**Product**
A small tracked crawler that searches collapsed buildings for people and inspects places where staff can't go. Rescue teams carry it in, drive it by radio and read its sensors from outside.

**Carrying**
- Packed ready to drive: at most 300 mm long, 480 mm wide, 250 mm high.
- At most 8 kg.

**Getting about**
- Climbs a single step of 280 mm and a slope of 40°.
- At least 0.15 m/s on level ground.
- 30 minutes of mixed driving per charge.
- Dry, gritty rubble; no wading.
- A helper may lean on the middle of the machine with 300 N.

**Sensing**
- A sensor set on each side, each aimed up and down by itself through at least 300°.
- Each set holds our range finder (two round faces of 16 mm, 26 mm apart), a heat sensor and a gas sensor. One side adds a camera and a microphone, the other a motion sensor.
- It must notice when it touches something ahead.

**Power and safety**
- Charges in place from our charger: 21 V, 2 A, 5.5 × 2.1 mm barrel plug.
- A stop button on the machine cuts every motor, whatever the software does.

**Making and cost**
- Two robots a year.
- Aim: €10,000 per robot for bought parts and outside work.
- Our research workshop machines metal in ones and twos. There is no money for moulds or dies, and one technician assembles everything with hand tools.

---

**A 280 mm step from a 300 mm package**

A plain tracked body 300 mm long carries its weight about 150 mm from either end. Even standing upright against the riser, it can't get that weight over a 280 mm edge. Something must unfold.

Tracked flippers would do it. But two main tracks and two flipper tracks of 50 mm each, plus 84 mm a side for sensors and their guards, leave 112 mm of the 480 mm for body, battery and drives.

I choose two triangular tracks on a common axle, with a two-link arm behind them that ends in a small tracked tail. The tail pushes the front up, then follows. Arm and tail fold into the space between the triangles.

**Letting the triangle set the lengths**

The first arm is as long as the triangle's corner radius, 102.7 mm, and the second as long as its side, 177.8 mm. Folded, elbow and wrist therefore lie on the corners' axes, and the tail lies along the next side.

With the tail flat and both arms upright, the axle stands 312 mm high. A corner turned forward and up then has its treads 332 mm above the floor. Treads sit on every fourth chain link, so the side changes in steps of four pitches. With 24 pitches instead of 28, only 4 mm would remain over the step; 32 would leave 10 mm under the height limit.

**Chain and hose for tracks**

Moulded tracks need a mould, which two robots a year can't repay. I use 6.35 mm roller chain with standard attachment tabs, and screw on lengths of ribbed EPDM hose. That makes 48 front and 32 rear treads. Each is clamped by a strip inside the hose, whose bosses limit the squeeze to 15 %.

The sprockets are 7075 aluminium with 12 teeth. At 150 rpm the chain runs 2.5 × 12 × 6.35 = 190 mm/s, so the servo drives 1:1.

A servo on a corner's own axis would need 23 mm beside a 26 mm hub, and the plates stand 44 mm apart. It therefore sits inboard and drives by a small ANSI 15 chain on 14 teeth. At 2.4 N m peak this pulls 2.4 / 0.0107 = 224 N, of 310 N allowed. Its teeth are cut on the track sprocket itself, so no fit carries the drive.

**Turning a triangle under the whole robot**

With all 78 N of the allowed 8 kg on one triangle, tipping it over a corner takes 78 × 0.089 = 6.9 N m. A servo of 2.9 N m can't do that directly. A 22-tooth pinion walks round a 66-tooth gear keyed to the axle, which gives 8 N m at 15 rpm. One servo turn is then exactly one side of the triangle, so the servo's absolute encoder always tells how the track stands.

The axle is two hollow stubs of 303 stainless. Leads run inside, and a slip ring lets the triangle turn without end. Two 20 mm bearings, their middles 51 mm apart, carry each triangle.

**Elbow and wrist share their parts**

Both joints use a 4.4 N m servo in a milled bracket and hardened gears of 19 and 38 teeth, rated 8 N m at the peak and 4 N m for longer. The pinion runs in two bearings of its own, which keep the 526 N tooth force (8 N m / 15.2 mm) off the servo's output.

Hexagons of 7.94 mm in broached 8 mm holes pass the torque on. They are simple to make, but leave about 0.75° of play either way.

**Battery and tail**

The 21 V charger means five lithium cells, 18.5 V nominal. The 2 Ah pack is 114 mm long. Behind its fork the second arm has only 109 mm up to the wrist, so the pack lies across it, in two milled wings.

The tail frame is milled from a block. Two fixed stub shafts carry its driven sprockets, and the wrist shaft's tips carry the idlers. Charge socket, stop button and main switch stand in its roof, below the tread tops.

**Two heads on the axle's tips**

Each sensor pod is a 120 mm drum on two bearings, turned by a servo through 1:1 gears. Hardened pins stop it after 341°, before its lead winds up. The lead is plugged in with the pod at the middle of that turn, 80° above level. A wire guard reaches ahead of the pod. When pushed, its front leg presses a microswitch, and a block stops it after 0.75 mm.

**What the workshop can make**

The triangles' plates and the arms' covers and lids are laser cut; most thicker pieces are milled or turned from 6061 stock. Gears are hobbed in 42CrMo4. That steel also makes the wrist and stub shafts, whose 6 mm ends carry track wheels. Chain guides are acetal.

Price shapes the drives most. All ten servos have the same 40 × 20 mm case outline and the same spline, so one broach and one screw pattern serve them all. Chains, bearings and slip rings are catalogue parts.

**Leads and the stop**

A four-wire bus reaches every servo. The stop button opens a transistor in the motor supply by its own contact, without the controller. The pods' sensors have a separate supply and stay awake.

Leads pass through the axles and over the wrist. At the elbow they loop in the open, through a grommet and a clip.

**Assembly and upkeep**

The arms are built first, then the tail, then on each side the triangle and its pod. The arms' lids close last, when all leads are plugged in.

Jack screws push the front corner shafts outward as chains wear. The tail's frame slides between its rails to set the rear tracks, and its servos slide forward 3 mm to set their drive chains.

**Check against the brief**

- Packed size: met. 242 mm long over the treads, 432 mm wide over the guards' wire ties, 218 mm high.
- Mass: 7.2 kg by estimate without the brakes, which may add 0.8 kg at most; to be weighed.
- Step: the reach is there, 332 mm. The light tail can't hold the front out ahead of itself, so the front tracks must lean on the riser and pull. To be tested.
- Slope: 40° needs 78 × sin 40° = 50 N, and one track gives 0.8 / 0.0123 = 65 N at rated torque. Grip needs a friction of 0.84; to be tested.
- Speed: 0.19 m/s at the servo's listed speed; under load to be tested.
- Running time: 18.5 V × 2 Ah = 37 Wh allows 74 W on average for 30 minutes, including the current that holds the brakes open; to be tested.
- Grit: the bearings are ordered with seals, the chains lie open. To be tested.
- Leaning: with a hand 80 mm wide, the second arm's 1.5 mm cover, which has the wider span of 66 mm, sees 300 × 66 / 8 / 30 mm³ = 83 MPa, which 5052 bears. Folded, the elbow behind it wouldn't: the machine's middle is then the wrist, 89 mm away, where 300 N make 27 N m against its 8 N m. Two rests on the first arm's lid, over its plates, therefore carry the second arm 69 mm from the elbow. They bear 27 / 0.069 = 390 N, about 10 MPa, and the controller folds the elbow until the arm lies on them; the joints are still to be tested. In the driving pose, 300 N over the elbow make up to 300 × 0.053 × 0.110 / 0.163 = 10.7 N m, too much unless the tracks' grip braces the arms; that is to be worked out.
- Aiming: met only on paper with the first arm at its usual 59°, missed folded. The axle is 83 mm high, so a guard reaching 137 mm would meet the floor 37° below level, ahead and behind, and leave 255° at most. The guards reach 86 mm and meet the floor 75° below level ahead, as 83 / 86 = sin 75°; the left pod's camera meets it 50° below level behind. That leaves 75 + 180 + 50 = 305°, and the pod's stop, centred 80° above level, ends its 341° beyond both. Treads that squash by 1.2 mm take the spare 5°, so their give is to be measured, and the camera set nearer the drum if it's more. The stops turn with the first arm, so folded they leave only about 175° in one sweep. Whether that will do must be asked of the buyer. The heat sensors look out of the drum's rim beside the range finder: on the drum's end they would look along the axle, and turning a pod wouldn't aim them.
- Touch: missed in part. The guards feel only what meets their wire ahead of the pods; the front tracks and the gap between them have no switch. Kept to 86 mm for aiming, the guards end behind the front treads, which reach 121 mm ahead, and don't feel a wall. The controller therefore also takes a jump in the track servos' current as a touch; how light a touch it feels is to be tested. If it feels too little, the front needs switches too.
- Charging: a matching socket on the tail takes the plug; how full the pack gets through its protective diode is to be tested.
- Stop: the circuit meets it; the function is to be tested.
- Sensor sets: met. Each pod has the range finder, 16 mm faces 26 mm apart, a heat and a gas sensor; the left adds camera and microphone, the right a motion sensor.
- Radio: aerial and camera sender are drawn; their range out of rubble is to be tested.
- Volume: met; no piece needs a mould or die of its own.
- Hand tools: whether they can press in bearings and stub shafts is to be tried.
- Cost: not costed; bought parts and outside work must still be priced. Shared servos, catalogue chain and hose treads serve it.

There are no brakes, so a raised tail sinks when the motors are cut, and can crush a hand. The turn, elbow and wrist drives need brakes that close without power, yet open by hand to free a caught one. They cost mass, and room that is still to be found: the elbow's servo has 7 mm free behind it, the turn servos none.

Weak spots still open: arm and tail held out level load the elbow with about 4 N m by estimate, all of its rated torque. The wrist's brake will add to that, so they may be held out only briefly; how long is to be worked out. The folded tail clears the hub flanges by 1 mm a side, so a stone can jam it; its treads must be shortened. The open elbow leads can snag and need a sleeve. Turned more than 10° down, the left pod's camera stands ahead of its guard, so a post can strike it. The drum leaves it only 2 mm to move back, so it needs a guard of its own, within the reach that aiming allows.

The model that follows has neither the brakes nor these changes yet, and they hold up its release; the touch limit can be set on the finished robot.

design.py (build123d, millimetres) builds the pieces and their assembly, and ends with product, the parts list, where each made piece names the folder of its shop programs. Its other words: bodies: what moves as one, the first standing still; joins: how the copies of a body hold; joints: a tree, each at 0 in the pose drawn; stops: copies that meet at the end of a range; couples: gears, screws, belts and cables; followers: pushed along until they touch; cables: drawn only; order: each copy with the way it comes from, and how far; show: about six seconds of the product at work; yearly: how many are made in a year; spec: the ratings, loads, sizes and flows of such a product; drives: what moves each axis; tolerances: datums, sizes and fits that matter, by piece. Part 1 of 4:

FILE: design.py
"""Transformable rescue and inspection crawler: two triangular tracks with sensor pods, a folding arm and a tracked tail."""

import math
from collections import defaultdict, namedtuple
from contextlib import contextmanager
from functools import cache

from build123d import *


# ---------------------------------------------------------------- fasteners and fits
THREAD_PITCH = {2: 0.4, 2.5: 0.45, 3: 0.5}  # ISO 261 coarse
CLEARANCE_HOLE = {2: 2.4, 2.5: 2.9, 3: 3.4}  # ISO 273 medium
M2_THREAD, EAR_THREAD = 4.2, 6.3  # blind depths under covers and under servo ears
# Every screw and nut goes in with medium threadlocker, of a grade for plastics in acetal
SUNK_HEAD = 2.24  # ISO 10642 head, in diameters
SCREW_HEADS = {("ISO4762", 2): (3.8, 2), ("ISO4762", 2.5): (4.5, 2.5), ("ISO7380", 2.5): (4.7, 1.4), ("ISO7380", 3): (5.7, 1.65), ("ISO7045", 2): (4, 1.6)}
BEARINGS = {"686": (6, 13, 5), "688": (8, 16, 5), "6800": (10, 19, 5), "6803": (17, 26, 5), "6804": (20, 32, 7)}  # all ordered with rubber seals, 2RS
SEATS = {size: outside - 0.015 for size, (_, outside, _) in BEARINGS.items()}  # N7: the outer rings are pressed in
CIRCLIPS = {6: (0.7, 5.7, 1.3, 2.7), 17: (1, 16.2, 2.3, 3.8), 20: (1.2, 19, 2.6, 4)}  # DIN 471: thickness, groove, width, lug
DOWEL_D, DOWEL_L, REAM_STOCK = 3, 8, 0.1  # ISO 2338 m6 in reamed holes
DIAMOND_D, DIAMOND_LAND, DIAMOND_ANGLE = 2.98, 0.8, 30  # the second pin of a pair bears on two e7 lands only, so the holes' distance may stray
DIAMOND_SHANK, DIAMOND_GRIP = 3.5, 0.01  # its r6 shank ends below the joint's face and is tight in the H7 hole, so that the lands can't turn
EDGE = 0.3  # lead-in on turned edges
SLIP, PRESS = 0.04, 0.03  # off a shaft or pilot that slides in or is bonded; onto one that is pressed in
FLAT_L = 5  # under a set screw
SHEET = 1.5  # covers and lids
BOARD, BOARD_HOLE = 1.6, 2.2
BOARD_LIFT = 3  # nylon spacers

# ---------------------------------------------------------------- chain and treads (ISO 606 04C-1 with K1 tabs)
CHAIN_PITCH, BUSH_D, PIN_D, PIN_L = 6.35, 3.3, 2.3, 7.9
LINK_H, LINK_GAP, LINK_T = 6, 3.2, 0.75
TAB_H, TAB_W, TAB_SPAN, TAB_PITCH, TAB_HOLE = 4.75, 5.6, 21.4, 14.3, 3.4
SPROCKET_TEETH, SPROCKET_D, SPROCKET_T = 12, 27.4, 2.8
PITCH_R = CHAIN_PITCH / 2 / math.sin(math.pi / SPROCKET_TEETH)
Chain = namedtuple("Chain", "pitch bush pin pin_l height gap plate teeth tip tooth flank")  # and its sprockets, whose flanks end at that angle
TRACK_CHAIN = Chain(CHAIN_PITCH, BUSH_D, PIN_D, PIN_L, LINK_H, LINK_GAP, LINK_T, SPROCKET_TEETH, SPROCKET_D, SPROCKET_T, 11.4)
DRIVE_CHAIN = Chain(4.7625, 2.48, 1.57, 6.9, 4.3, 2.38, 0.6, 14, 23.5, 2, 10.3)  # ANSI No. 15: 224 N at the peak torque, of 310 allowed
TREAD_EVERY = 4  # links
TREAD_W, TREAD_HEEL, TREAD_WALL = 20, 5, 2.7
TREAD_H = TREAD_HEEL + TREAD_W / 2
TREAD_GROOVES, GROOVE_STEP, GROOVE_R = 10, 17, 0.4
FRONT_TREAD_L, REAR_TREAD_L = 46, 31
STRIP_L, STRIP_W, STRIP_T = 28, 8, 2.5
STRIP_BOSS_D, STRIP_BOSS_H = 5, 2.3  # they seat on the tabs and leave the rubber squeezed by 15 %
TRACK_R = PITCH_R + TAB_H + TREAD_H  # from a corner shaft to the floor

# ---------------------------------------------------------------- links and pose
SIDE_PITCHES, REAR_PITCHES = 28, 26
SIDE = SIDE_PITCHES * CHAIN_PITCH  # between two corner shafts
CORNER_R = SIDE / math.sqrt(3)
FIRST_L, SECOND_L, REAR_L = CORNER_R, SIDE, REAR_PITCHES * CHAIN_PITCH
AXLE_HEIGHT = CORNER_R / 2 + TRACK_R
FIRST_RISE = 59  # first arm above the floor
SECOND_FALL = math.degrees(math.asin((CORNER_R / 2 + FIRST_L * math.sin(math.radians(FIRST_RISE))) / SECOND_L))
ELBOW_FOLD, WRIST_FOLD, JOINT_RANGE, TURN_RANGE = 150, 120, 240, 360  # folds are measured from straight
HAND = {"left": -1, "right": 1}
POD_TILT = {"left": 14, "right": 10}
FRONT_PHASE = {"left": 0, "right": -3 * SPROCKET_TEETH / DRIVE_CHAIN.teeth}  # first tread, in pitches along a side: three links of the drive chain apart
REAR_PHASE = 1
REACH = 120  # how far a piece is brought to its place

# ---------------------------------------------------------------- servos and their wheels
JOINT_RATING = {"rated": 4, "peak": 8, "speed": 90}  # 4.4 N m and 30 rpm through 2:1 gears, or 2.9 N m and 45 rpm through 3:1
TRACK_RATING = {"rated": 0.8, "peak": 2.4, "speed": 900}  # 2.5 N m and 150 rpm through a 1:1 chain
POD_RATING = {"rated": 0.5, "peak": 1, "speed": 360}  # the same servo, limited in current and speed
SERVO_NOSE, SERVO_TAIL, SERVO_W = 10, 30, 20  # standard 40 x 20 case, from its output
STRONG_H, FAST_H = 35, 23
EAR_DROP, EAR_T, EAR_L, EAR_W = 9, 2.5, 6.5, 18
EAR_HOLES = [(x, y) for x in (SERVO_NOSE + 4, -SERVO_TAIL - 4) for y in (-5, 5)]  # standard 48 x 10 pattern
SERVO_MID = (SERVO_NOSE - SERVO_TAIL) / 2
POST_T = 6.2  # under an ear
POST_X = (SERVO_NOSE + EAR_L - POST_T / 2, -SERVO_TAIL - EAR_L + POST_T / 2)
SERVO_SEAT = 1.5  # wheel above the case
SPLINE_TEETH, SPLINE_D, SPLINE_ROOT, SPLINE_L, SPLINE_DEPTH = 25, 5.9, 5.4, 4, 4.2  # standard 25 T servo output, and its socket in a wheel
SPLINE_CHIP_ROOM = 0.8  # the socket's pilot runs on past the broach and takes its chips
SERVO_SOCKET = (-29, 5, 2)  # where a bus lead leaves the top of the case
GEAR_W, BACKLASH = 6, 0.06
AXLE_MODULE, PINION_TEETH, POD_TEETH = 1, 30, 30
AXLE_TEETH, TURN_PINION_TEETH = 66, 22  # one turn of the servo is one side of the triangle, so its encoder always tells how the track stands
JOINT_MODULE, JOINT_TEETH, JOINT_PINION_TEETH = 0.8, 38, 19  # hardened: for long at the rated torque, for 100,000 turns at the peak
AXLE_CENTRES = AXLE_MODULE * (AXLE_TEETH + TURN_PINION_TEETH) / 2
POD_CENTRES = AXLE_MODULE * (POD_TEETH + PINION_TEETH) / 2
JOINT_CENTRES = JOINT_MODULE * (JOINT_TEETH + JOINT_PINION_TEETH) / 2
DRIVE_LINKS, DRIVE_HUB_D, DRIVE_LIFT = 38, 16, 3.6  # the chain's middle lies that far above its servo's seat
DRIVE_CENTRES = DRIVE_CHAIN.pitch * (DRIVE_LINKS - DRIVE_CHAIN.teeth) / 2
FLOAT = 0.1  # between a pinion's shoulder and its bearing
BEARING_FLANGE = (18, 1.1)  # F688
ENCODER_D, ENCODER_ROTOR_D, ENCODER_H, ENCODER_EAR, ENCODER_EAR_T, ENCODER_SCREW_R, ENCODER_LEAD = 22, 16, 5, 5, 1.5, 13.5, 135  # on elbow and wrist shafts

# ---------------------------------------------------------------- triangle: z runs outward from the inner plate's face
TRIANGLE_X, TRIANGLE_W, PLATE_T = 80, 50, 3
PLATE_APOTHEM, PLATE_TIP_R = 62, 11
CHAIN_Z = TRIANGLE_W / 2
CORNERS, SIDES = (-30, 90, 210), (60, 180, 300)  # the first corner is driven
SLOT_FROM, SLOT_TO, SLOT_W = 86.5, 108.5, 4.2
HUB_D, HUB_T, HUB_PILOT, HUB_LIP_D, HUB_SCREW_R = 56, 4, 37, 29.5, 23.5
HUB_SINK = 0.8  # heads below the face, so that the tips stay inside the plate and clear of the gears
BAR_R, BAR_SCREWS = 66, (-12.5, 0, 12.5)
BAR_T, BAR_FOOT_W, BAR_FOOT_H, BAR_WAIST, BAR_FILLET = 6, 32, 7, 9, 3.5
JACK_Z, JACK_L, JACK_PAD = (6.2, TRIANGLE_W - 6.2), 35, 4  # the driven corner sets the drive chain, the other two the track
DIMPLE_D, JACK_TIP_D = 2.4, 0.75  # a 90 degree point in a dimple keeps the screw in line with the slot
JOURNAL_D, COLLAR_D = 4, 8
DISC_D, DISC_T, DISC_Z, DISC_HUB_L = 31, 2, 13.5, 7.2  # guide discs, from the chain's middle
SPROCKET_HUB_D, SPROCKET_SEAT_D, SPROCKET_WEB_D = 17, 16, 11.5
DISC_SPIGOT_D, DISC_BORE = 14.8, 15  # the cut disc beside the drive chain
CORNER_HUB, IDLER_HUB = 13, 11  # half lengths
GUIDE_SCREWS = [(x, y) for x in (-6, 6) for y in (38, 52)]
GUIDE_SLOT, GUIDE_SLOT_AT = (9, 3.2), 49
GUIDE_FOOT_W, GUIDE_L, GUIDE_FROM, GUIDE_WING, GUIDE_FACE, GUIDE_RIDGE_T = 19, 54, 34.5, 55.5, 60, 2.6
GUIDE_RIDGE = CORNER_R / 2 + PITCH_R - BUSH_D / 2 - 0.1
GUIDE_TOP = CHAIN_Z + GUIDE_RIDGE_T / 2
TURN_SERVO_AT = (-SERVO_MID, math.sqrt(AXLE_CENTRES**2 - SERVO_MID**2))
BLOCK_L, BLOCK_W = 13, 15
BLOCK_X = SERVO_NOSE - SERVO_MID + 0.3 + BLOCK_L / 2
BLOCK_SCREWS = [(x, y) for x in (-4, 4) for y in (-3.5, 3.5)]
EAR_ACCESS_D = 4  # in the outer plate, behind the pod
DRIVE_SKEW = 5  # track servo beside the corner's radius
DRIVE_ANGLE = CORNERS[0] - math.degrees(math.asin(DRIVE_SKEW / DRIVE_CENTRES))
TRACK_SERVO_AT = (CORNER_R - math.sqrt(DRIVE_CENTRES**2 - DRIVE_SKEW**2), DRIVE_SKEW)
CRADLE_T, CRADLE_TAB = 3.5, 7
BOSS_W, BOSS_X, BOSS_R = 20, -16.6, 1.5  # the cradle's square boss, flush in the inner plate
CRADLE_SCREWS = [(POST_X[1], 0), (2 * BOSS_X - POST_X[1], 0), (-12, -13)]
RING_D, RING_ROTOR_D, RING_FROM, RING_TO, RING_SCREW_Z, RING_TAB_R = 42, 28, 9, 33, 30.2, 45  # slip ring
AXLE_GEAR_Z = PLATE_T + STRONG_H + SERVO_SEAT
AXLE_HUB_D, AXLE_HUB_L = 30, 6
KEY_W, KEY_L, KEY_DEPTH, KEY_TOP = 4, 10, 2.5, 11.8  # DIN 6885 A 4 x 4, smaller than usual to spare the hollow axle

# ---------------------------------------------------------------- axle and first arm: z runs outward from the robot's middle
AXLE_D, AXLE_BORE, AXLE_SHOULDER_D = 26, 12, 23.4
AXLE_FROM, AXLE_TO = 30, 169
COLLAR_KEY_Z, COLLAR_KEY_ANGLE = 36.5, 30  # between two of the collar's screws
LEAD_SLOT, LEAD_SLOT_Z, ROTOR_LEAD_R = (10, 5), 86, 12.3  # for the lead from the end of the slip ring's rotor
ARM_R, FIRST_HALF, FIRST_INSIDE, REBATE = 18, 38, 28, 1.5
COLLAR_R, COLLAR_H = 16, 7
FIRST_SCREWS, FIRST_SCREW_Z = (2, 72, 97), 31
FIRST_LID_SCREWS = (6, *FIRST_SCREWS[1:])
ARM_POCKET_W, ARM_POCKET_DEPTH, ARM_POCKET_R = 20, 7, 4.5
FIRST_POCKET = {"left": (15, 51), "right": (15, 91)}
CLIP_AT, CLIP_BORE, CLIP_REACH = (62, 5.5), 7, 8.5
JOINT_GEAR_GAP, DECK_GAP = 1, 0.5  # either side of a joint's teeth
BRACKET_W, BRACKET_FOOT, BRACKET_FOOT_R, BRACKET_CHANNEL_W, BRACKET_CORNER_R = 26, (-20.5, -8), 13, 19.2, 2.1
BRACKET_SCREWS, BRACKET_DOWELS = [(-16.5, -4), (-16.5, 4)], [(-16.5, -10), (-16.5, 10)]
PINION_RELIEF_D, PINION_RELIEF = 13, 0.6  # under the pinion's bearing in the plate
SHAFT_D, SHAFT_HEX, BEARING_LIP_D = 12, 8, 17
HEX_PLAY, HEX_BAND = 0.06, 0.015  # off a shaft's flats in the broached hexagon; each flat is finished within that band either way
JOINT_HUB_D, JOINT_HUB_L, JOINT_PIN_D = 20, 7, 3
SEAM = 0.3  # between a cover and its lid
GROMMET_HOLE, GROMMET_BORE, GROMMET_LIP, ELBOW_GROMMET, GROMMET_ROOM = 10, 7, 1.5, (84, 28), 14
AERIAL_AT, AERIAL_D, AERIAL_H, AERIAL_STEM = (46.3, 0.5), 14, 2.5, 4  # under the lid
MAIN_BOARD, MAIN_BOARD_X = (41, 52), 22
MAIN_HOLES = [(x, y) for x in (-17.3, 17.3) for y in (-22.8, 22.8)]
REST_FROM, REST_TO, REST_W, REST_H, REST_Z, REST_GAP = 14, 33.6, 6.4, 4, 33, 0.2  # on the lid, where plate stands over plate when the arms are folded
REST_SCREWS = (18, 25)

# ---------------------------------------------------------------- second arm
SECOND_HALF, SECOND_INSIDE, FORK_T, FORK_L = 42.5, 33, 4, 69
HORN_R, HORN_H, HORN_T, HORN_W, HORN_ROOT, HORN_ROOT_W, HORN_FILLET = 13, 9, 5, 11, (48, 66), 28, 3.5
HORN_SCREWS = [(57, -6), (57, 6)]
ROD_X, ROD_D, ROD_PIN_D = 44, 5, 3
WING_TO, WING_H, WING_WALL = 129, 18.5, 2
BULKHEAD_T, BULKHEAD_SCREWS, BULKHEAD_NOTCH = 6, (-6.5, 6.5), (17, 4)
BAY_X, BAY, BAY_R = 97, (42, 26.4), 3.2  # battery bay
PACK, PAD_T = (41, 26, 114), 3  # the pads are squeezed to 2
PACK_LEAD_Y, PACK_LEAD_Z, PACK_LEAD_NOTCH = -9.6, -2, 6.4  # the plug goes through the bay first, and the pack follows with its lead lying in this notch
SECOND_POCKET = (128, 164)  # in the right plate
SECOND_SCREWS, SECOND_SCREW_Z = (72.5, 126, 174), 37
WING_SCREWS = [(72.5, 0), (124, 0)]
RUN_OUT = 3.2  # at the end of a rebate
WRIST_GROMMET_Z, WRIST_GROMMET_ANGLE = 23, 45  # on the upper side, away from the ground
INTERFACE_BOARD, INTERFACE_BOARD_AT = (53, 43.6), (145, 10.9)  # under the cover, with its sockets beside the servo and facing the lid
INTERFACE_HOLES = [(-23.5, 2), (-23.5, -17), (23.5, -17), (23.5, 18.3)]

# ---------------------------------------------------------------- rear unit: x runs back from the wrist
REAR_CHAIN_Z = 59.5
BODY_FROM, BODY_TO, BODY_HALF, BODY_H = 31, 131, 43, 15
NOSE_TO, NOSE_HALF, NOSE_R, FRAME_FILLET = 177, 32, 2, 3.2
WINDOW_X, WINDOW, WINDOW_R = 155.5, (34, 28), FRAME_FILLET
VENT_X, VENT = 132.5, (12, 3)
NOSE_BAY_W = WINDOW[1]
TUB_FROM, TUB_STEP, TUB_TO, TUB_HALVES, TUB_ROOF = 34, 91, 126.5, (37, 40.3), 1.5
NOSE_POCKET_AT, NOSE_POCKET = (141.5, 23), (25, 13)
WALL_RELIEF, WALL_RELIEF_Z, NOSE_RELIEF_Z = (38.5, 86.5), -3.5, -8.5  # they keep the tail within the elbow's rated torque
CHAIN_SLOT_W, LEDGE_FROM, LEDGE_W = 8.3, 68, 13
REAR_SERVO_X, REAR_SERVO_Z = REAR_L - DRIVE_CENTRES, 7.8
RIB_H, RIB_SCREWS, RIB_SCREW_L = 16, (-3.2, 3.2), 20
RIB_TAKE_UP, RIB_EASE = 3, 0.5  # the servos slide forward as their chains wear, and back to close a new one
RIB_PAD_T, RIB_SEAT_W = 3, 14  # a pad between the servos makes room for the slots; the washers lie in a recess
WASHER_D, WASHER_T = 6, 0.5  # captive on the ribs' screws
RIB_THREAD = RIB_SCREW_L - RIB_H + 1.5 * THREAD_PITCH[2.5]  # no deeper, to spare the roof
RAIL_T, RAIL_R, RAIL_TO, RAIL_SCREWS = 5, 11, 92, (42, 61.5, 81)
RAIL_TAKE_UP, RAIL_EASE = 4.5, 0.5  # the frame slides back as the tracks wear, and forward to close a new one
REAR_GUIDE_L, REAR_GUIDE_W, REAR_GUIDE_TOP, REAR_GUIDE_LEAD_IN = 133, 14, 7.7, 1.5
REAR_GUIDE_SCREWS, REAR_GUIDE_SINK = (9.5, 28.5, 58.5), 1.5  # from its middle; it is the same end for end, and each side uses three holes
REAR_GUIDE_WINDOW_W, REAR_GUIDE_WINDOWS = 9, [(0, 12), (19, 11), (43.5, 22)]  # they reach the rail's screws: middle, length
REAR_LID_TO, REAR_LID_SCREWS = 161, [(x, s * y) for x, y in ((35, 40), (89, 40), (157.5, 23)) for s in (-1, 1)]
STUB_SEAT_D, STUB_D, STUB_BEARING_Z, STUB_GAP = 10, 12, 41, 0.5  # a fixed axle: its bearings stand either side of the track's chain
CONTROLS_X, CONTROLS_PITCH = 51, 20  # charge socket, stop button and main switch, all lower than the treads
Fitting = namedtuple("Fitting", "thread flange flange_t depth flats tabs")  # the depth is from the panel's face, the tabs are that far apart
PANEL_SWITCH, CHARGE_SOCKET = Fitting(12, 14, 1.5, 18, 14, 5), Fitting(8, 11, 2, 13, 10, 4)
PANEL_PITCH, PANEL_NUT_T, PANEL_TAB, PUSH_D, PUSH_L, PUSH_STROKE, STOP_HEAD = 0.75, 2, (2.8, 0.5, 5), 9, 6, 2, (20, 3, 6)  # head: across, gap, height
TAIL_BOARD, TAIL_BOARD_X, TAIL_HOLES = (32, 26), 141.2, [(-12.8, -9.5), (-12.8, 9.5)]

# ---------------------------------------------------------------- pods: x runs forward, z outward from the base's rim
POD_X, POD_D, POD_L = 132, 120, 50
POD_WALL, POD_RIM, POD_COVER_RIM, POD_CHAMFER = 2.5, 6, 4, 3.4
POD_SPIGOT_D, POD_SPIGOT_BORE, COVER_SPIGOT_FROM = 114.85, 106, 40.5
POD_BACK, POD_FLOOR, POD_SPIGOT_TO, POD_COVER_T = 4.5, 7, 16.5, 3
POD_BOSS_D, POD_LIP_D, POD_BEARING_Z = 35, 23, (5.5, 17.5)  # a lip between the two bearings takes knocks either way
STOP_PIN_D, STOP_PIN_L, STOP_PIN_R, LUG_ANGLE, LUG_FROM = 2.5, 12, 15.25, 150, 9  # a lug on the gear meets a pin in the base, and spares the lead; both are hardened ISO 8734 dowels
STOP_PIN_OVER, STOP_PIN_HOLE = 0.005, STOP_PIN_D - 0.01  # m6 pins, tight in holes from an undersize reamer
POD_RANGE = 360 - 2 * math.degrees(math.asin(STOP_PIN_D / STOP_PIN_R))
POD_MIDDLE = 80  # of that range, above level
BASE_SCREW_Z, BASE_SCREWS = 12, (90, 180, 270)
COVER_SCREW_Z, COVER_SCREWS = 43.2, (45, 135, 225, 315)
BREATHER_D, BREATHER_Z = 2, 3
POD_SERVO_AT = (-SERVO_MID, -math.sqrt(POD_CENTRES**2 - SERVO_MID**2))
POD_HUB_D, POD_SET_Z, POD_FLAT = 26, 27.2, 8
SONAR_Z, SONAR_PITCH, SONAR_D, SONAR_FACE, SONAR_L = 18.5, 26, 16, 62.5, 12
SONAR_CONE = (6, 2, 0.9)  # in the middle of each mesh: foot, top, height
SONAR_EYES = [(-6.5, 4.5), (7, 4)]  # lamp and light sensor between the transducers: along z, diameter
SONAR_BOARD, SONAR_NOTCH = (44, 18), 48
PORT_AT, PORT_D = (16, 34.5), {"left": 6, "right": 10}  # microphone or motion sensor
PORT_FACE, PORT_L = {"left": 59, "right": 62}, {"left": 5, "right": 10}
THERMOPILE_AT, THERMOPILE_D, THERMOPILE_L, THERMOPILE_FACE = (-16, 34.5), 10, 12, 62  # across from the port
GAS_AT, GAS_D, GAS_H = (8, 18), 12, 11
POD_VENT, POD_VENT_AT = (18, 4), (30, 19)
POD_BOARD_HOLES = [(-33, -23), (7, 46)]
POD_BOARD_R, POD_BOARD_EDGES = 51.5, (-21, -28, 16, 11)
TOUCH_X, TOUCH_Y, TOUCH_PITCH, TOUCH_LIFT, TOUCH_T, TOUCH_FREE = 27, 1.5, 6.5, 5, 5.8, 5.9  # guard switch
TOUCH_TRAVEL, GUARD_GIVE, GUARD_STROKE = 1, 1.1, 0.75  # mm at the plunger; degrees of the guard and mm of its button up to the stop
BUTTON_D, BUTTON_L, BUTTON_BORE_L, BUTTON_SET_Z, WIRE_SHORT = 10, 8, 6.5, 5, 2.5  # set along the wire by 1 mm either way
STOP_BLOCK = (11, 13)
WIRE_D = 2
BUSH_SHANK_D, BUSH_SHANK_L, BUSH_HEAD_D, BUSH_HEAD_H = 3.5, 2.4, 5, 2.5  # at the guards' roots
GUARD_SLOT, GUARD_SLOT_FROM = (12, 3), 36.6  # open to the rim, so that cover and guard lift off together
GUARD_Z = POD_L - POD_COVER_T - TOUCH_LIFT - TOUCH_T / 2
GUARD_TOP, GUARD_ROOT, GUARD_REACH, KNOT_D = 82, -48, 85, 1  # at this reach the guards meet the floor only 75 degrees below level
# corners of the guards' centre lines: across, along z, bend radius
LOOP_CORNERS = [(TOUCH_X + TOUCH_FREE + WIRE_SHORT, GUARD_Z, 0), (GUARD_REACH, GUARD_Z, 8), (GUARD_REACH, 56, 9), (40, GUARD_TOP, 130), (-26, GUARD_TOP, 36), (GUARD_ROOT, 56, 8), (GUARD_ROOT, POD_L - POD_COVER_T, 0)]
HOOP_HALF = [(POD_SPIGOT_BORE / 2, COVER_SCREW_Z, 0), (71.5, COVER_SCREW_Z, 4), (38, GUARD_TOP - WIRE_D, 74)]
HOOP_CORNERS = HOOP_HALF + [(-a, z, r) for a, z, r in HOOP_HALF[::-1]]
CAMERA_Z, CAMERA_PLATE_T, CAMERA_LOW, CAMERA_HIGH, CAMERA_REACH = 17, 4, 21.5, 39, 76
CAMERA_AT, CAMERA, CAMERA_SCREWS = (66, 30), (16, 14, 11), [(62, 27), (71, 34)]
CAMERA_FEET, CAMERA_LEAD = (27, 35), (30, 26, 4)  # screws from inside the drum; lead hole's angle, z, diameter

# ---------------------------------------------------------------- sockets on the boards
MAIN_SOCKETS = {"link": (13, -10.5), "elbow": (15, 11), "left": (-15, 11), "right": (-15, -11), "left pod": (-7, 22), "right pod": (-7, -22)}
RADIO_AT, RADIO_SOCKET, RADIO_H = (1, 9), (6.5, 13.5), 3.2  # the module and the socket for its aerial
INTERFACE_SOCKETS = {name: (x, 13.2) for name, x in {"pack": -22, "link": -13, "wrist": -3.5, "tail": 4.5, "controls": 14}.items()}
PLUGS = {"Pack": (5.2, 10.2, 16), "Link": (7.4, 15.7, 17.6), "Bus": (7.4, 9.7, 17.6)}  # XT30 and Micro-Fit 3.0, mated
PLUG_LATCH, PLUG_PITCH, PACK_PINS, PACK_PIN_HOLE = (2.8, 4, 11), 3, 5, 2.7
POD_SOCKETS = {"bus": (-22, -5), "thermopile": (-22, 7), "servo": (-41, 12), "sonar": (9, -34), "port": (-3, -44), "touch": (-3, -30), "camera": (-15, -42)}
TAIL_SOCKETS = {"bus": (-4, 0), "service": (11, 0)}
BUS_D, PAIR_D, SIGNAL_D = 1.4, 1.6, 1  # flat 0.35 mm2 bus lead and flat 2 x 0.5 mm2 pair, round by their thickness; single wire
LINK_BUNDLE = 2.8  # four pairs, laid round one another, are 5.8 across with their middles this far apart
PIN_PITCH, TOUCH_PINS = 2.5, 5.08
BEND = 3.3  # radius, in cable diameters
ELBOW_LOOPS = [(-2, 39, -8, -23), (0, 37, -4, -19.5), (4, 34, 4, -14), (6, 32, 8, -12)]  # their crowns: x, y, from z, to z
PACK_LOOP = (127, 152, -10.9, 11)  # the pack's spare lead lies between wrist servo and lid: from x, to x, y, z
TRIANGLE_SLACK, POD_SLACK, ELBOW_SLACK = (24, 11, 22), (-11, 7, 8), (28, 12, -25.5)  # far corners of the loops that let the first arm's lid stand open


# ================================================================ shared features
UP, DOWN = (0, 0, 1), (0, 0, -1)
FOOT = (Align.CENTER, Align.CENTER, Align.MIN)
HEAD = (Align.CENTER, Align.CENTER, Align.MAX)
LEFT_EDGE = (Align.MIN, Align.CENTER)
Bore = namedtuple("Bore", "kind size depth at along deeper", defaults=[0])
Turned = namedtuple("Turned", "start outside inside", defaults=[()])


def polar(radius, angle):
    return radius * math.cos(math.radians(angle)), radius * math.sin(math.radians(angle))


def holes(kind, size, depth, points, along=DOWN):
    """Holes of one kind: plain, seat (bored, with a lead-in), reamed, clear, sunk, tapped (blind) or tapped through."""
    return [Bore(kind, size, depth, Vector(p), Vector(along)) for p in points]


def radial_holes(kind, size, depth, radius, z, angles):
    return [Bore(kind, size, depth, Vector(*polar(radius, a), z), Vector(*polar(-1, a), 0)) for a in angles]


def level(points, z, frame=Location()):
    """Points of a plane, at height z in a frame."""
    return [(frame * Pos(x, y, z)).position for x, y in points]


def mouth(bore, lift=0):
    """Where a screw's head sits on a hole, its shank pointing in."""
    return Location(Plane(bore.at - bore.along * lift, z_dir=-bore.along))


def drill_size(bore):
    if bore.kind.startswith("tapped"):
        return round(bore.size - THREAD_PITCH[bore.size], 2)
    if bore.kind == "reamed":
        return round(bore.size - REAM_STOCK * (1 + (bore.size > 6)), 1)
    return CLEARANCE_HOLE[bore.size] if bore.kind in ("clear", "sunk") else bore.size


def drill_depth(bore):
    """A blind thread is drilled two pitches deeper."""
    return bore.depth + 2 * THREAD_PITCH[bore.size] if bore.kind == "tapped" else bore.depth


def drill(bores):
    """Cuts holes into the part that is being built."""
    for kind, size, depth in dict.fromkeys(b[:3] for b in bores):
        alike = [b for b in bores if b[:3] == (kind, size, depth)]
        radius = drill_size(alike[0]) / 2
        with Locations(*[mouth(b) for b in alike]):
            Cylinder(max(size / 2, radius), depth, align=HEAD, mode=Mode.SUBTRACT)
            if kind == "tapped":
                Cylinder(radius, drill_depth(alike[0]), align=HEAD, mode=Mode.SUBTRACT)
            if kind in ("seat", "reamed"):
                Cone(size / 2, size / 2 + EDGE, EDGE, align=HEAD, mode=Mode.SUBTRACT)
            if kind == "sunk":
                Cone(size / 2, SUNK_HEAD * size / 2 + alike[0].deeper, (SUNK_HEAD - 1) * size / 2 + alike[0].deeper, align=HEAD, mode=Mode.SUBTRACT)


def turned_outline(turned):
    """Corners (radius, z) of a round piece's half section. Steps are (diameter, end) or (diameter, end, chamfer); grooves stay sharp."""
    def run(steps, sign):
        starts = [turned.start, *(s[1] for s in steps)]
        radii = [s[0] / 2 for s in steps]
        groove = [0 < k < len(steps) - 1 and sign > 0 and radii[k - 1] > radii[k] < radii[k + 1] for k in range(len(steps))]
        points = []
        for k, step in enumerate(steps):
            for z, other, way in ((starts[k], k - 1, 1), (step[1], k + 1, -1)):
                proud = not 0 <= other < len(steps) or sign * (radii[k] - radii[other]) > 2 * EDGE and not groove[other]
                edge = step[2] if way < 0 and len(step) > 2 else min(EDGE, (step[1] - starts[k]) / 4)
                points += [(radii[k] - sign * edge, z), (radii[k], z + way * edge)][::way] if proud and radii[k] else [(radii[k], z)]
        return points

    return run(turned.outside, 1), run(turned.inside or [(0, turned.outside[-1][1])], -1)


def turned_section(turned):
    outside, inside = turned_outline(turned)
    with BuildSketch(Plane.XZ) as section:
        with BuildLine():
            Polyline(*outside, *inside[::-1], close=True)
        make_face()
    return section.sketch


def circlip_groove(shaft, z):
    """Steps of a DIN 471 groove that begins at z."""
    thickness, groove = CIRCLIPS[shaft][:2]
    return [(shaft, z), (groove, z + thickness + 0.1)]


def gear_section(module, teeth, z):
    """Involute teeth of 20 degrees, one of them on +x."""
    pitch = module * teeth / 2
    base, root, tip = pitch * math.cos(math.radians(20)), pitch - 1.25 * module, pitch + module

    def half_angle(radius):
        roll = math.acos(min(base / radius, 1))
        return math.degrees((math.pi * module / 2 - BACKLASH) / (2 * pitch) + math.tan(math.radians(20)) - math.radians(20) - math.tan(roll) + roll)

    with BuildSketch(Plane.XY.offset(z)) as section:
        with BuildLine():
            for k in range(teeth):
                a, step = 360 * k / teeth, 360 / teeth
                for way in (-1, 1):
                    ThreePointArc(*[polar(r, a + way * half_angle(r)) for r in (root, pitch - module / 4, tip)])
                ThreePointArc(polar(tip, a - half_angle(tip)), polar(tip, a), polar(tip, a + half_angle(tip)))
                ThreePointArc(polar(root, a + half_angle(root)), polar(root, a + step / 2), polar(root, a + step - half_angle(root)))
        make_face()
    return section.sketch


def gear_gaps(module, teeth, z):
    with BuildSketch(Plane.XY.offset(z)) as gaps:
        Circle(module * (teeth / 2 + 2))
        add(gear_section(module, teeth, 0), mode=Mode.SUBTRACT)
    return gaps.sketch


def pitch_radius(kind):
    return kind.pitch / 2 / math.sin(math.pi / kind.teeth)


def sprocket_gaps(kind, z=0, turn=0):
    """ISO 606 tooth gaps for a chain whose middle is at z, one of them at that turn from +x."""
    seat, wrap, pitch_r = kind.bush / 2 + 0.05, 62, pitch_radius(kind)
    flank = (pitch_r - seat * math.cos(math.radians(wrap)), seat * math.sin(math.radians(wrap)))
    tip = polar(kind.tip / 2 + 0.4, kind.flank)
    with BuildSketch(mode=Mode.PRIVATE) as gap:
        with BuildLine():
            seating = ThreePointArc((flank[0], -flank[1]), (pitch_r - seat, 0), flank)
            TangentArc(flank, tip, tangent=seating % 1)
            TangentArc((flank[0], -flank[1]), (tip[0], -tip[1]), tangent=-(seating % 0))
            Polyline(tip, (tip[0] + 1, 0), (tip[0], -tip[1]))
        make_face()
    with BuildSketch(Plane.XY.offset(z - kind.tooth / 2)) as gaps:
        with PolarLocations(0, kind.teeth, start_angle=turn):
            add(gap.sketch)
    return gaps.sketch


def spline_corners(less=0):
    return [polar(((SPLINE_D, SPLINE_ROOT)[k % 2] - less) / 2, 180 * k / SPLINE_TEETH) for k in range(2 * SPLINE_TEETH)]


def spline(less=0):
    with BuildSketch() as section:
        Polygon(*spline_corners(less), align=None)
    return section.sketch


def spline_socket(horn_hole):
    """Cuts the socket for a servo's output, and the hole for its screw, into the wheel that is being built."""
    extrude(spline(), amount=SPLINE_DEPTH, dir=UP, mode=Mode.SUBTRACT)
    Cylinder(SPLINE_ROOT / 2, SPLINE_DEPTH + SPLINE_CHIP_ROOM, align=FOOT, mode=Mode.SUBTRACT)
    Cone(SPLINE_ROOT / 2 + EDGE, SPLINE_ROOT / 2, EDGE, align=FOOT, mode=Mode.SUBTRACT)
    drill(horn_hole)


def hexagon(flats, z):
    with BuildSketch(Plane.XY.offset(z)) as section:
        RegularPolygon(flats / 2, 6, major_radius=False)
    return section.sketch


def hexagon_flats(z):
    """What is milled off a journal to leave its hexagon."""
    with BuildSketch(Plane.XY.offset(z)) as section:
        Circle(SHAFT_D)
        RegularPolygon((SHAFT_HEX - HEX_PLAY) / 2, 6, major_radius=False, mode=Mode.SUBTRACT)
    return section.sketch


def link_outline(length, radius, z):
    with BuildSketch(Plane.XY.offset(z)) as section:
        with Locations((length / 2, 0)):
            SlotCenterToCenter(length, 2 * radius)
    return section.sketch


def wire_path(corners):
    """Straights and bends through corners (a, b, radius)."""
    points, edges = [Vector(a, b) for a, b, _ in corners], []
    here = points[0]
    for before, corner, after, (_, _, radius) in zip(points, points[1:], points[2:], corners[1:]):
        into, out = (corner - before).normalized(), (after - corner).normalized()
        back = radius * math.tan(math.radians(into.get_angle(out)) / 2)
        edges += [Edge.make_line(here, corner - into * back), Edge.make_tangent_arc(corner - into * back, into, corner + out * back)]
        here = corner + out * back
    return edges + [Edge.make_line(here, points[-1])]


# ================================================================ tracks
TREAD_SCREWS = [(0, -TAB_PITCH / 2), (0, TAB_PITCH / 2)]
FRONT_SHAFTS = [polar(CORNER_R, a) for a in (90, -30, 210)]  # clockwise
REAR_SHAFTS = [(0, 0), (REAR_L, 0)]
DRIVE_SHAFTS = [(0, 0), (DRIVE_CENTRES, 0)]


def chain_pin(kind, shafts, s):
    """The point s pitches along a chain that runs clockwise round equal sprockets."""
    centres = [Vector(p) for p in shafts]
    run, wrap = round((centres[1] - centres[0]).length / kind.pitch), kind.teeth / len(centres)
    k, s = divmod(s, run + wrap)
    a, b = centres[int(k) % len(centres)], centres[int(k + 1) % len(centres)]
    outward = (b - a).normalized().rotate(Axis.Z, 90) * pitch_radius(kind)
    return a + (b - a) * (s / run) + outward if s <= run else b + outward.rotate(Axis.Z, -(s - run) * 360 / kind.teeth)


def chain_links(kind, shafts, phase):
    """Each link's frame, x along the chain and y outward; the first is an outer link."""
    count = round(len(shafts) * math.dist(*shafts[:2]) / kind.pitch) + kind.teeth
    pins = [(chain_pin(kind, shafts, phase + k - 0.5), chain_pin(kind, shafts, phase + k + 0.5)) for k in range(count)]
    return [Location((p + q) / 2, (0, 0, math.degrees(math.atan2(q.Y - p.Y, q.X - p.X)))) for p, q in pins]


def sprocket_turn(kind, shafts, phase):
    """The turn that brings the tooth gaps of a chain's sprockets under its pins."""
    first_run = Vector(shafts[1]) - Vector(shafts[0])
    return math.degrees(math.atan2(first_run.Y, first_run.X)) + 90 - (phase + 0.5) * 360 / kind.teeth


@cache
def chain_link(kind, outer):
    pins, tabs = [(-kind.pitch / 2, 0), (kind.pitch / 2, 0)], outer and kind is TRACK_CHAIN
    inside = kind.gap / 2 + outer * (kind.plate + 0.1)
    with BuildPart() as link:
        with BuildSketch(Plane.XY.offset(inside)):
            SlotCenterToCenter(kind.pitch, kind.height * (5 / 6 if outer else 1))
            if tabs:
                Rectangle(TAB_W, TAB_H, align=(Align.CENTER, Align.MIN))
        extrude(amount=kind.plate)
        if tabs:
            with Locations((0, TAB_H - LINK_T / 2, inside)):
                Box(TAB_W, LINK_T, TAB_SPAN / 2 - inside, align=FOOT)
            drill(holes("plain", TAB_HOLE, LINK_T, [(0, TAB_H, TAB_PITCH / 2)], (0, -1, 0)))
        mirror(about=Plane.XY)
        with Locations(*pins):
            if outer:
                Cylinder(kind.pin / 2, kind.pin_l)
            else:
                Cylinder(kind.bush / 2, kind.gap)
                Cylinder(kind.pin / 2 + 0.1, kind.pin_l, mode=Mode.SUBTRACT)
    return link.part.solid()


def chain(kind, shafts, phase):
    return Part(Compound([chain_link(kind, k % 2 == 0).moved(place) for k, place in enumerate(chain_links(kind, shafts, phase))]).wrapped)


@cache
def make_front_chain(side):
    return chain(TRACK_CHAIN, FRONT_SHAFTS, FRONT_PHASE[side])


@cache
def make_rear_chain():
    return chain(TRACK_CHAIN, REAR_SHAFTS, REAR_PHASE)


@cache
def make_drive_chain():
    return chain(DRIVE_CHAIN, DRIVE_SHAFTS, 0)


TREAD_HOLES = holes("plain", STRIP_BOSS_D + 0.1, TREAD_WALL, [(0, 0, z) for _, z in TREAD_SCREWS], (0, 1, 0))


def tread_section():
    """Ribbed D-shaped hose; its flat back lies on y = 0."""
    with BuildSketch() as section:
        for inset, mode in ((0, Mode.ADD), (TREAD_WALL, Mode.SUBTRACT)):
            crown, heel, flat = TREAD_W / 2 - inset, TREAD_HEEL - inset, TREAD_W / 2 - TREAD_HEEL
            with BuildLine():
                ThreePointArc((-crown, TREAD_HEEL), (0, TREAD_HEEL + crown), (crown, TREAD_HEEL))
                RadiusArc((crown, TREAD_HEEL), (flat, inset), heel)
                Line((flat, inset), (-flat, inset))
                RadiusArc((-flat, inset), (-crown, TREAD_HEEL), heel)
            make_face(mode=mode)
        with Locations((0, TREAD_HEEL)):
            with PolarLocations(TREAD_W / 2, TREAD_GROOVES, 90 - GROOVE_STEP * (TREAD_GROOVES - 1) / 2, GROOVE_STEP * TREAD_GROOVES):
                Circle(GROOVE_R, mode=Mode.SUBTRACT)
    return section.sketch


def tread(length):
    with BuildPart() as part:
        extrude(tread_section(), amount=length / 2, both=True)
        drill(TREAD_HOLES)
    return part.part


@cache
def make_front_tread():
    return tread(FRONT_TREAD_L)


@cache
def make_rear_tread():
    return tread(REAR_TREAD_L)


STRIP_HOLES = holes("tapped through", 2.5, STRIP_BOSS_H + STRIP_T, [b.at for b in TREAD_HOLES], (0, 1, 0))


@cache
def make_tread_strip():
    with BuildPart() as part:
        with Locations((0, STRIP_BOSS_H, 0)):
            Box(STRIP_W, STRIP_T, STRIP_L, align=(Align.CENTER, Align.MIN, Align.CENTER))
        with Locations(*map(mouth, STRIP_HOLES)):
            Cylinder(STRIP_BOSS_D / 2, STRIP_BOSS_H, align=HEAD)
        drill(STRIP_HOLES)
    return part.part


def idling_sprocket_steps(hub, seat):
    outer, width = SEATS["686"], BEARINGS["686"][2]
    shoulder = DISC_Z - DISC_HUB_L
    ends = [(seat, -shoulder)], [(SPROCKET_HUB_D, shoulder), (seat, hub)]
    left, right = ends if seat != SPROCKET_HUB_D else ([], [(seat, hub)])
    return Turned(-hub, [*left, (SPROCKET_HUB_D, -SPROCKET_T / 2), (SPROCKET_D, SPROCKET_T / 2), *right], [(outer, width - hub), (SPROCKET_WEB_D, hub - width), (outer, hub)])


def drive_teeth(z):
    """Steps of a hub, and of the blank for a drive chain whose middle is at z."""
    return [(DRIVE_HUB_D, z - DRIVE_CHAIN.tooth / 2), (DRIVE_CHAIN.tip, z + DRIVE_CHAIN.tooth / 2)]


# Where the drive chain meets a track's sprocket, along z from the track's chain and round from a gap of its teeth
FRONT_DRIVE_Z = PLATE_T + CRADLE_T + FAST_H + SERVO_SEAT + DRIVE_LIFT - CHAIN_Z
REAR_DRIVE_Z = REAR_SERVO_Z + FAST_H + SERVO_SEAT + DRIVE_LIFT - REAR_CHAIN_Z
DRIVE_TURN, REAR_TURN = sprocket_turn(DRIVE_CHAIN, DRIVE_SHAFTS, 0), sprocket_turn(TRACK_CHAIN, REAR_SHAFTS, REAR_PHASE)
FRONT_DRIVE_TURN, REAR_DRIVE_TURN = DRIVE_ANGLE + DRIVE_TURN - sprocket_turn(TRACK_CHAIN, FRONT_SHAFTS, 0), DRIVE_TURN - REAR_TURN

CORNER_SPROCKET = idling_sprocket_steps(CORNER_HUB, SPROCKET_SEAT_D - SLIP)
DRIVE_SPROCKET = CORNER_SPROCKET._replace(outside=[*CORNER_SPROCKET.outside[:3], *drive_teeth(FRONT_DRIVE_Z), (DRIVE_HUB_D, DISC_Z), (DISC_SPIGOT_D, DISC_Z + DISC_T)],
                                          inside=[*CORNER_SPROCKET.inside[:-1], (SEATS["686"], DISC_Z + DISC_T)])
REAR_IDLER = idling_sprocket_steps(IDLER_HUB, SPROCKET_HUB_D)
REAR_BEARING_Z = STUB_BEARING_Z - REAR_CHAIN_Z
REAR_SPROCKET = Turned(NOSE_HALF + STUB_GAP - REAR_CHAIN_Z, [*drive_teeth(REAR_DRIVE_Z), (DRIVE_HUB_D, -SPROCKET_T / 2), *REAR_IDLER.outside[1:]],
                       [(BEARINGS["686"][1] + 0.2, REAR_BEARING_Z - 1), (SEATS["686"], REAR_BEARING_Z + BEARINGS["686"][2]), *REAR_IDLER.inside[1:]])


def sprocket(turned, *drive):
    """With a second row of teeth for the drive chain, if its place and turn are given: no fit carries the drive."""
    with BuildPart() as part:
        revolve(turned_section(turned))
        extrude(sprocket_gaps(TRACK_CHAIN), amount=SPROCKET_T, dir=UP, mode=Mode.SUBTRACT)
        if drive:
            extrude(sprocket_gaps(DRIVE_CHAIN, *drive), amount=DRIVE_CHAIN.tooth, dir=UP, mode=Mode.SUBTRACT)
    return part.part


@cache
def make_corner_sprocket():
    return sprocket(CORNER_SPROCKET)


@cache
def make_drive_sprocket():
    return sprocket(DRIVE_SPROCKET, FRONT_DRIVE_Z, FRONT_DRIVE_TURN)


@cache
def make_rear_idler():
    return sprocket(REAR_IDLER)


@cache
def make_rear_sprocket():
    return sprocket(REAR_SPROCKET, REAR_DRIVE_Z, REAR_DRIVE_TURN)


GUIDE_DISC = Turned(DISC_Z - DISC_HUB_L, [(SPROCKET_SEAT_D + 4, DISC_Z), (DISC_D, DISC_Z + DISC_T)], [(SPROCKET_SEAT_D, DISC_Z + DISC_T)])
SERVO_SPROCKET = Turned(0, [*drive_teeth(DRIVE_LIFT), (DRIVE_HUB_D, GEAR_W)])
HORN_HOLE = holes("clear", 3, GEAR_W, [(0, 0, GEAR_W)])


@cache
def make_guide_disc():
    with BuildPart() as part:
        revolve(turned_section(GUIDE_DISC))
    return part.part


@cache
def make_belt_disc():
    with BuildPart() as part:
        with BuildSketch(Plane.XY.offset(DISC_Z)):
            Circle(DISC_D / 2)
            Circle(DISC_BORE / 2, mode=Mode.SUBTRACT)
        extrude(amount=DISC_T)
    return part.part


@cache
def make_servo_sprocket():
    with BuildPart() as part:
        revolve(turned_section(SERVO_SPROCKET))
        extrude(sprocket_gaps(DRIVE_CHAIN, DRIVE_LIFT), amount=DRIVE_CHAIN.tooth, dir=UP, mode=Mode.SUBTRACT)
        spline_socket(HORN_HOLE)
    return part.part


# ================================================================ gears
def gear_tip(module, teeth):
    return module * (teeth + 2)


def pinion_tip(z):
    """Steps of a shoulder and a journal in a 688 that begins at z."""
    bore, _, width = BEARINGS["688"]
    return [(bore + 2, z - FLOAT), (bore, z + width)]


def sunk_horn_hole(turned):
    length = turned.outside[-1][1]
    return holes("sunk", 3, length, [(0, 0, length)])


# The pinions of the joints run in bearings of their own, which set the mesh and keep the tooth force off the servo's output
PINION = Turned(0, [(gear_tip(AXLE_MODULE, PINION_TEETH), GEAR_W)])
TURN_BEARING_Z = TRIANGLE_W + BEARING_FLANGE[1] - BEARINGS["688"][2] - AXLE_GEAR_Z  # its flange seats on the outer plate
TURN_PINION = Turned(0, [(gear_tip(AXLE_MODULE, TURN_PINION_TEETH), GEAR_W), *pinion_tip(TURN_BEARING_Z)])
JOINT_TEETH_Z = BEARINGS["6800"][2] + DECK_GAP
JOINT_PLATE_Z = JOINT_TEETH_Z + GEAR_W + JOINT_GEAR_GAP
JOINT_PINION = Turned(0, [(BEARINGS["6800"][0], BEARINGS["6800"][2] + FLOAT), (BEARINGS["6800"][0] + 2, JOINT_TEETH_Z),
                          (gear_tip(JOINT_MODULE, JOINT_PINION_TEETH), JOINT_TEETH_Z + GEAR_W), *pinion_tip(JOINT_PLATE_Z)])
AXLE_GEAR = Turned(-AXLE_HUB_L, [(AXLE_HUB_D, 0), (gear_tip(AXLE_MODULE, AXLE_TEETH), GEAR_W)], [(BEARINGS["6804"][0], GEAR_W)])
AXLE_GEAR_HOLES = radial_holes("tapped through", 3, 6, AXLE_HUB_D / 2, -AXLE_HUB_L / 2, [180])
AXLE_GEAR_WINDOWS = holes("plain", 12, GEAR_W, level([polar(22.5, a) for a in range(0, 360, 45)], GEAR_W))
JOINT_GEAR = Turned(0, [(gear_tip(JOINT_MODULE, JOINT_TEETH), GEAR_W), (JOINT_HUB_D, GEAR_W + JOINT_HUB_L)], [(SHAFT_D, GEAR_W + JOINT_HUB_L)])
JOINT_PIN_Z = GEAR_W + JOINT_HUB_L / 2
JOINT_GEAR_HOLES = radial_holes("plain", JOINT_PIN_D, JOINT_HUB_D, JOINT_HUB_D / 2, JOINT_PIN_Z, [0])
POD_GEAR_Z = POD_FLOOR + FAST_H + SERVO_SEAT
POD_BOSS_TO = POD_BEARING_Z[1] + BEARINGS["6803"][2]

POD_GEAR = Turned(POD_BOSS_TO + CIRCLIPS[17][0], [(POD_HUB_D, POD_GEAR_Z), (gear_tip(AXLE_MODULE, POD_TEETH), POD_GEAR_Z + GEAR_W)], [(BEARINGS["6803"][0], POD_GEAR_Z + GEAR_W)])
POD_GEAR_HOLES = radial_holes("tapped through", 3, 5.5, POD_HUB_D / 2, POD_SET_Z, [0])
LUG_HOLE = radial_holes("reamed", STOP_PIN_HOLE, 5, POD_HUB_D / 2, POD_SET_Z, [LUG_ANGLE])


def pinion(turned, module, teeth, z, horn_hole):
    with BuildPart() as part:
        revolve(turned_section(turned))
        extrude(gear_gaps(module, teeth, z), amount=GEAR_W, dir=UP, mode=Mode.SUBTRACT)
        spline_socket(horn_hole)
    return part.part


@cache
def make_pinion():
    return pinion(PINION, AXLE_MODULE, PINION_TEETH, 0, HORN_HOLE)


@cache
def make_turn_pinion():
    return pinion(TURN_PINION, AXLE_MODULE, TURN_PINION_TEETH, 0, sunk_horn_hole(TURN_PINION))


@cache
def make_joint_pinion():
    return pinion(JOINT_PINION, JOINT_MODULE, JOINT_PINION_TEETH, JOINT_TEETH_Z, sunk_horn_hole(JOINT_PINION))


@cache
def make_axle_gear():
    with BuildPart() as part:
        revolve(turned_section(AXLE_GEAR))
        extrude(gear_gaps(AXLE_MODULE, AXLE_TEETH, 0), amount=GEAR_W, dir=UP, mode=Mode.SUBTRACT)
        Box(KEY_TOP, KEY_W, 2 * GEAR_W, align=(Align.MIN, Align.CENTER, Align.CENTER), mode=Mode.SUBTRACT)
        drill(AXLE_GEAR_HOLES + AXLE_GEAR_WINDOWS)
    return part.part


@cache
def make_joint_gear():
    with BuildPart() as part:
        revolve(turned_section(JOINT_GEAR))
        extrude(gear_gaps(JOINT_MODULE, JOINT_TEETH, 0), amount=GEAR_W, dir=UP, mode=Mode.SUBTRACT)
        drill(JOINT_GEAR_HOLES)
    return part.part


@cache
def make_pod_gear():
    with BuildPart() as part:
        revolve(turned_section(POD_GEAR))
        extrude(gear_gaps(AXLE_MODULE, POD_TEETH, POD_GEAR_Z), amount=GEAR_W, dir=UP, mode=Mode.SUBTRACT)
        drill(POD_GEAR_HOLES + LUG_HOLE)
    return part.part


# ================================================================ triangle
TURN_SERVO = Pos(*TURN_SERVO_AT, PLATE_T)
TRACK_SERVO = Rot(0, 0, CORNERS[0]) * Pos(*TRACK_SERVO_AT, PLATE_T + CRADLE_T) * Rot(0, 0, 90)
BLOCKS = [Pos(0, TURN_SERVO_AT[1], PLATE_T) * Rot(0, 0, a) * Pos(BLOCK_X, 0) for a in (0, 180)]
HUB_SCREWS = [polar(HUB_SCREW_R, a) for a in range(30, 390, 60)]
PLATE_HUB_HOLES = holes("tapped through", 2.5, PLATE_T, level(HUB_SCREWS, 0), UP)
PLATE_BAR_HOLES = holes("sunk", 2.5, PLATE_T, [p for a in CORNERS for p in level([(BAR_R, y) for y in BAR_SCREWS], 0, Rot(0, 0, a))], UP)
PLATE_GUIDE_HOLES = holes("sunk", 2, PLATE_T, [p for a in SIDES for p in level(GUIDE_SCREWS, 0, Rot(0, 0, a))], UP)
PLATE_BLOCK_HOLES = holes("sunk", 2, PLATE_T, [p for block in BLOCKS for p in level(BLOCK_SCREWS, -PLATE_T, block)], UP)
PLATE_CRADLE_HOLES = holes("sunk", 2.5, PLATE_T, level(CRADLE_SCREWS, -PLATE_T - CRADLE_T, TRACK_SERVO), UP)
PLATE_PILOT = holes("seat", HUB_PILOT, PLATE_T, [(0, 0, 0)], UP)
OUTER_PLATE_HOLES = PLATE_HUB_HOLES + PLATE_BAR_HOLES
TURN_PINION_SEAT = holes("seat", SEATS["688"], PLATE_T, [(-TURN_SERVO_AT[0], TURN_SERVO_AT[1], 0)], UP)
INNER_PLATE_HOLES = OUTER_PLATE_HOLES + PLATE_GUIDE_HOLES + PLATE_BLOCK_HOLES + PLATE_CRADLE_HOLES


def plate_outline():
    with BuildSketch() as outline:
        RegularPolygon(2 * PLATE_APOTHEM, 3, rotation=90)
        fillet(outline.vertices(), PLATE_TIP_R)
        with PolarLocations((SLOT_FROM + SLOT_TO) / 2, 3, start_angle=CORNERS[0]):
            SlotOverall(SLOT_TO - SLOT_FROM, SLOT_W, mode=Mode.SUBTRACT)
    return outline.sketch


@cache
def make_outer_plate():
    with BuildPart() as part:
        extrude(plate_outline(), amount=PLATE_T)
        with BuildSketch():  # the turn servo's screws are tightened last, when its pinion stands in its bearing
            with Locations(*[(x + TURN_SERVO_AT[0], y + TURN_SERVO_AT[1]) for x, y in EAR_HOLES]):
                Circle(EAR_ACCESS_D / 2)
        extrude(amount=PLATE_T, mode=Mode.SUBTRACT)
        drill(PLATE_PILOT + TURN_PINION_SEAT + OUTER_PLATE_HOLES)
    return part.part


@cache
def make_inner_plate():
    with BuildPart() as part:
        extrude(plate_outline(), amount=PLATE_T)
        with BuildSketch():
            with Locations(TRACK_SERVO * Pos(BOSS_X, 0, -PLATE_T - CRADLE_T)):
                RectangleRounded(BOSS_W + 0.4, BOSS_W + 0.4, BOSS_R)
            with PolarLocations(GUIDE_SLOT_AT, 3, start_angle=SIDES[0] + 90):
                SlotOverall(*GUIDE_SLOT)
        extrude(amount=PLATE_T, mode=Mode.SUBTRACT)
        drill(PLATE_PILOT + INNER_PLATE_HOLES)
    return part.part


HUB_FLANGE = Turned(-HUB_T, [(HUB_PILOT - SLIP, 0), (HUB_D, HUB_T)], [(HUB_LIP_D, HUB_T - BEARINGS["6804"][2]), (SEATS["6804"], HUB_T, 1)])
HUB_FLANGE_HOLES = [bore._replace(deeper=HUB_SINK) for bore in holes("sunk", 2.5, HUB_T, level(HUB_SCREWS, HUB_T))]


@cache
def make_hub_flange():
    with BuildPart() as part:
        revolve(turned_section(HUB_FLANGE))
        drill(HUB_FLANGE_HOLES)
    return part.part


BAR_L = TRIANGLE_W - 2 * PLATE_T
CROSS_BAR_HOLES = [bore for way in (-1, 1) for y in BAR_SCREWS for bore in holes("tapped through" if y else "tapped", 2.5, BAR_FOOT_H if y else 6, [(y, way * BAR_L / 2, 0)], (0, -way, 0))]
DIMPLES = [(0, z - CHAIN_Z, BAR_T / 2 + JACK_PAD) for z in JACK_Z]


@cache
def make_cross_bar():  # the drive chain passes either side of its waist
    with BuildPart() as part:
        with BuildSketch():
            Rectangle(BAR_FOOT_W, BAR_L)
            with Locations(*[(way * (BAR_WAIST + BAR_FOOT_W) / 2, 0) for way in (-1, 1)]):
                RectangleRounded(BAR_FOOT_W, BAR_L - 2 * BAR_FOOT_H, BAR_FILLET, mode=Mode.SUBTRACT)
        extrude(amount=BAR_T / 2, both=True)
        with Locations(*[(0, way * (BAR_L - BAR_FOOT_H) / 2, BAR_T / 2) for way in (-1, 1)]):  # pads for the jack screws
            Box(BAR_WAIST, BAR_FOOT_H, JACK_PAD, align=FOOT)
        with Locations(*DIMPLES):
            Cone(0, DIMPLE_D / 2, DIMPLE_D / 2, align=HEAD, mode=Mode.SUBTRACT)
        drill(CROSS_BAR_HOLES)
    return part.part


CORNER_SHAFT_D = BEARINGS["686"][0]
CORNER_SHAFT = Turned(0.2, [(JOURNAL_D, PLATE_T + 0.05), (CORNER_SHAFT_D, CHAIN_Z - CORNER_HUB - 2), (COLLAR_D, CHAIN_Z - CORNER_HUB), *circlip_groove(CORNER_SHAFT_D, CHAIN_Z + CORNER_HUB),
                            (CORNER_SHAFT_D, TRIANGLE_W - PLATE_T - 0.05), (JOURNAL_D, TRIANGLE_W - 0.2)])
CORNER_SHAFT_HOLES = holes("tapped through", 3, CORNER_SHAFT_D, [(CORNER_SHAFT_D / 2, 0, z) for z in JACK_Z], (-1, 0, 0))


@cache
def make_corner_shaft():
    with BuildPart() as part:
        revolve(turned_section(CORNER_SHAFT))
        drill(CORNER_SHAFT_HOLES)
    return part.part


GUIDE_FOOT_HOLES = holes("tapped", 2, 6, level(GUIDE_SCREWS, PLATE_T), UP)
GUIDE_TAB_HOLE = holes("tapped", 2, 6, [(0, RING_TAB_R, GUIDE_TOP)])


@cache
def make_chain_guide():
    with BuildPart() as part:
        for z, height, face in ((PLATE_T, GUIDE_TOP - PLATE_T, GUIDE_FACE), (GUIDE_TOP - GUIDE_RIDGE_T, GUIDE_RIDGE_T, GUIDE_RIDGE)):
            with BuildSketch(Plane.XY.offset(z)) as outline:
                with Locations((0, face)):
                    Rectangle(GUIDE_L, face - GUIDE_WING, align=(Align.CENTER, Align.MAX))
                    Rectangle(GUIDE_FOOT_W, face - GUIDE_FROM, align=(Align.CENTER, Align.MAX))
                fillet(outline.vertices().group_by(Axis.Y)[1].sort_by(Axis.X)[1:3], 4.5)
                chamfer(outline.vertices().group_by(Axis.Y)[-1], face - GUIDE_FACE + 1)  # lead-in for the bushes
            extrude(amount=height)
        drill(GUIDE_FOOT_HOLES + GUIDE_TAB_HOLE)
    return part.part


def ear_holes(height):
    return holes("tapped", 2.5, EAR_THREAD, level(EAR_HOLES, height - EAR_DROP))


BLOCK_FOOT_HOLES = holes("tapped", 2, 6, level(BLOCK_SCREWS, 0), UP)
BLOCK_EAR_HOLES = [b._replace(at=b.at - Vector(SERVO_MID + BLOCK_X, 0, 0)) for b in ear_holes(STRONG_H)[:2]]


@cache
def make_servo_block():
    with BuildPart() as part:
        with BuildSketch():
            RectangleRounded(BLOCK_L, BLOCK_W, 1)
        extrude(amount=STRONG_H - EAR_DROP)
        drill(BLOCK_FOOT_HOLES + BLOCK_EAR_HOLES)
    return part.part
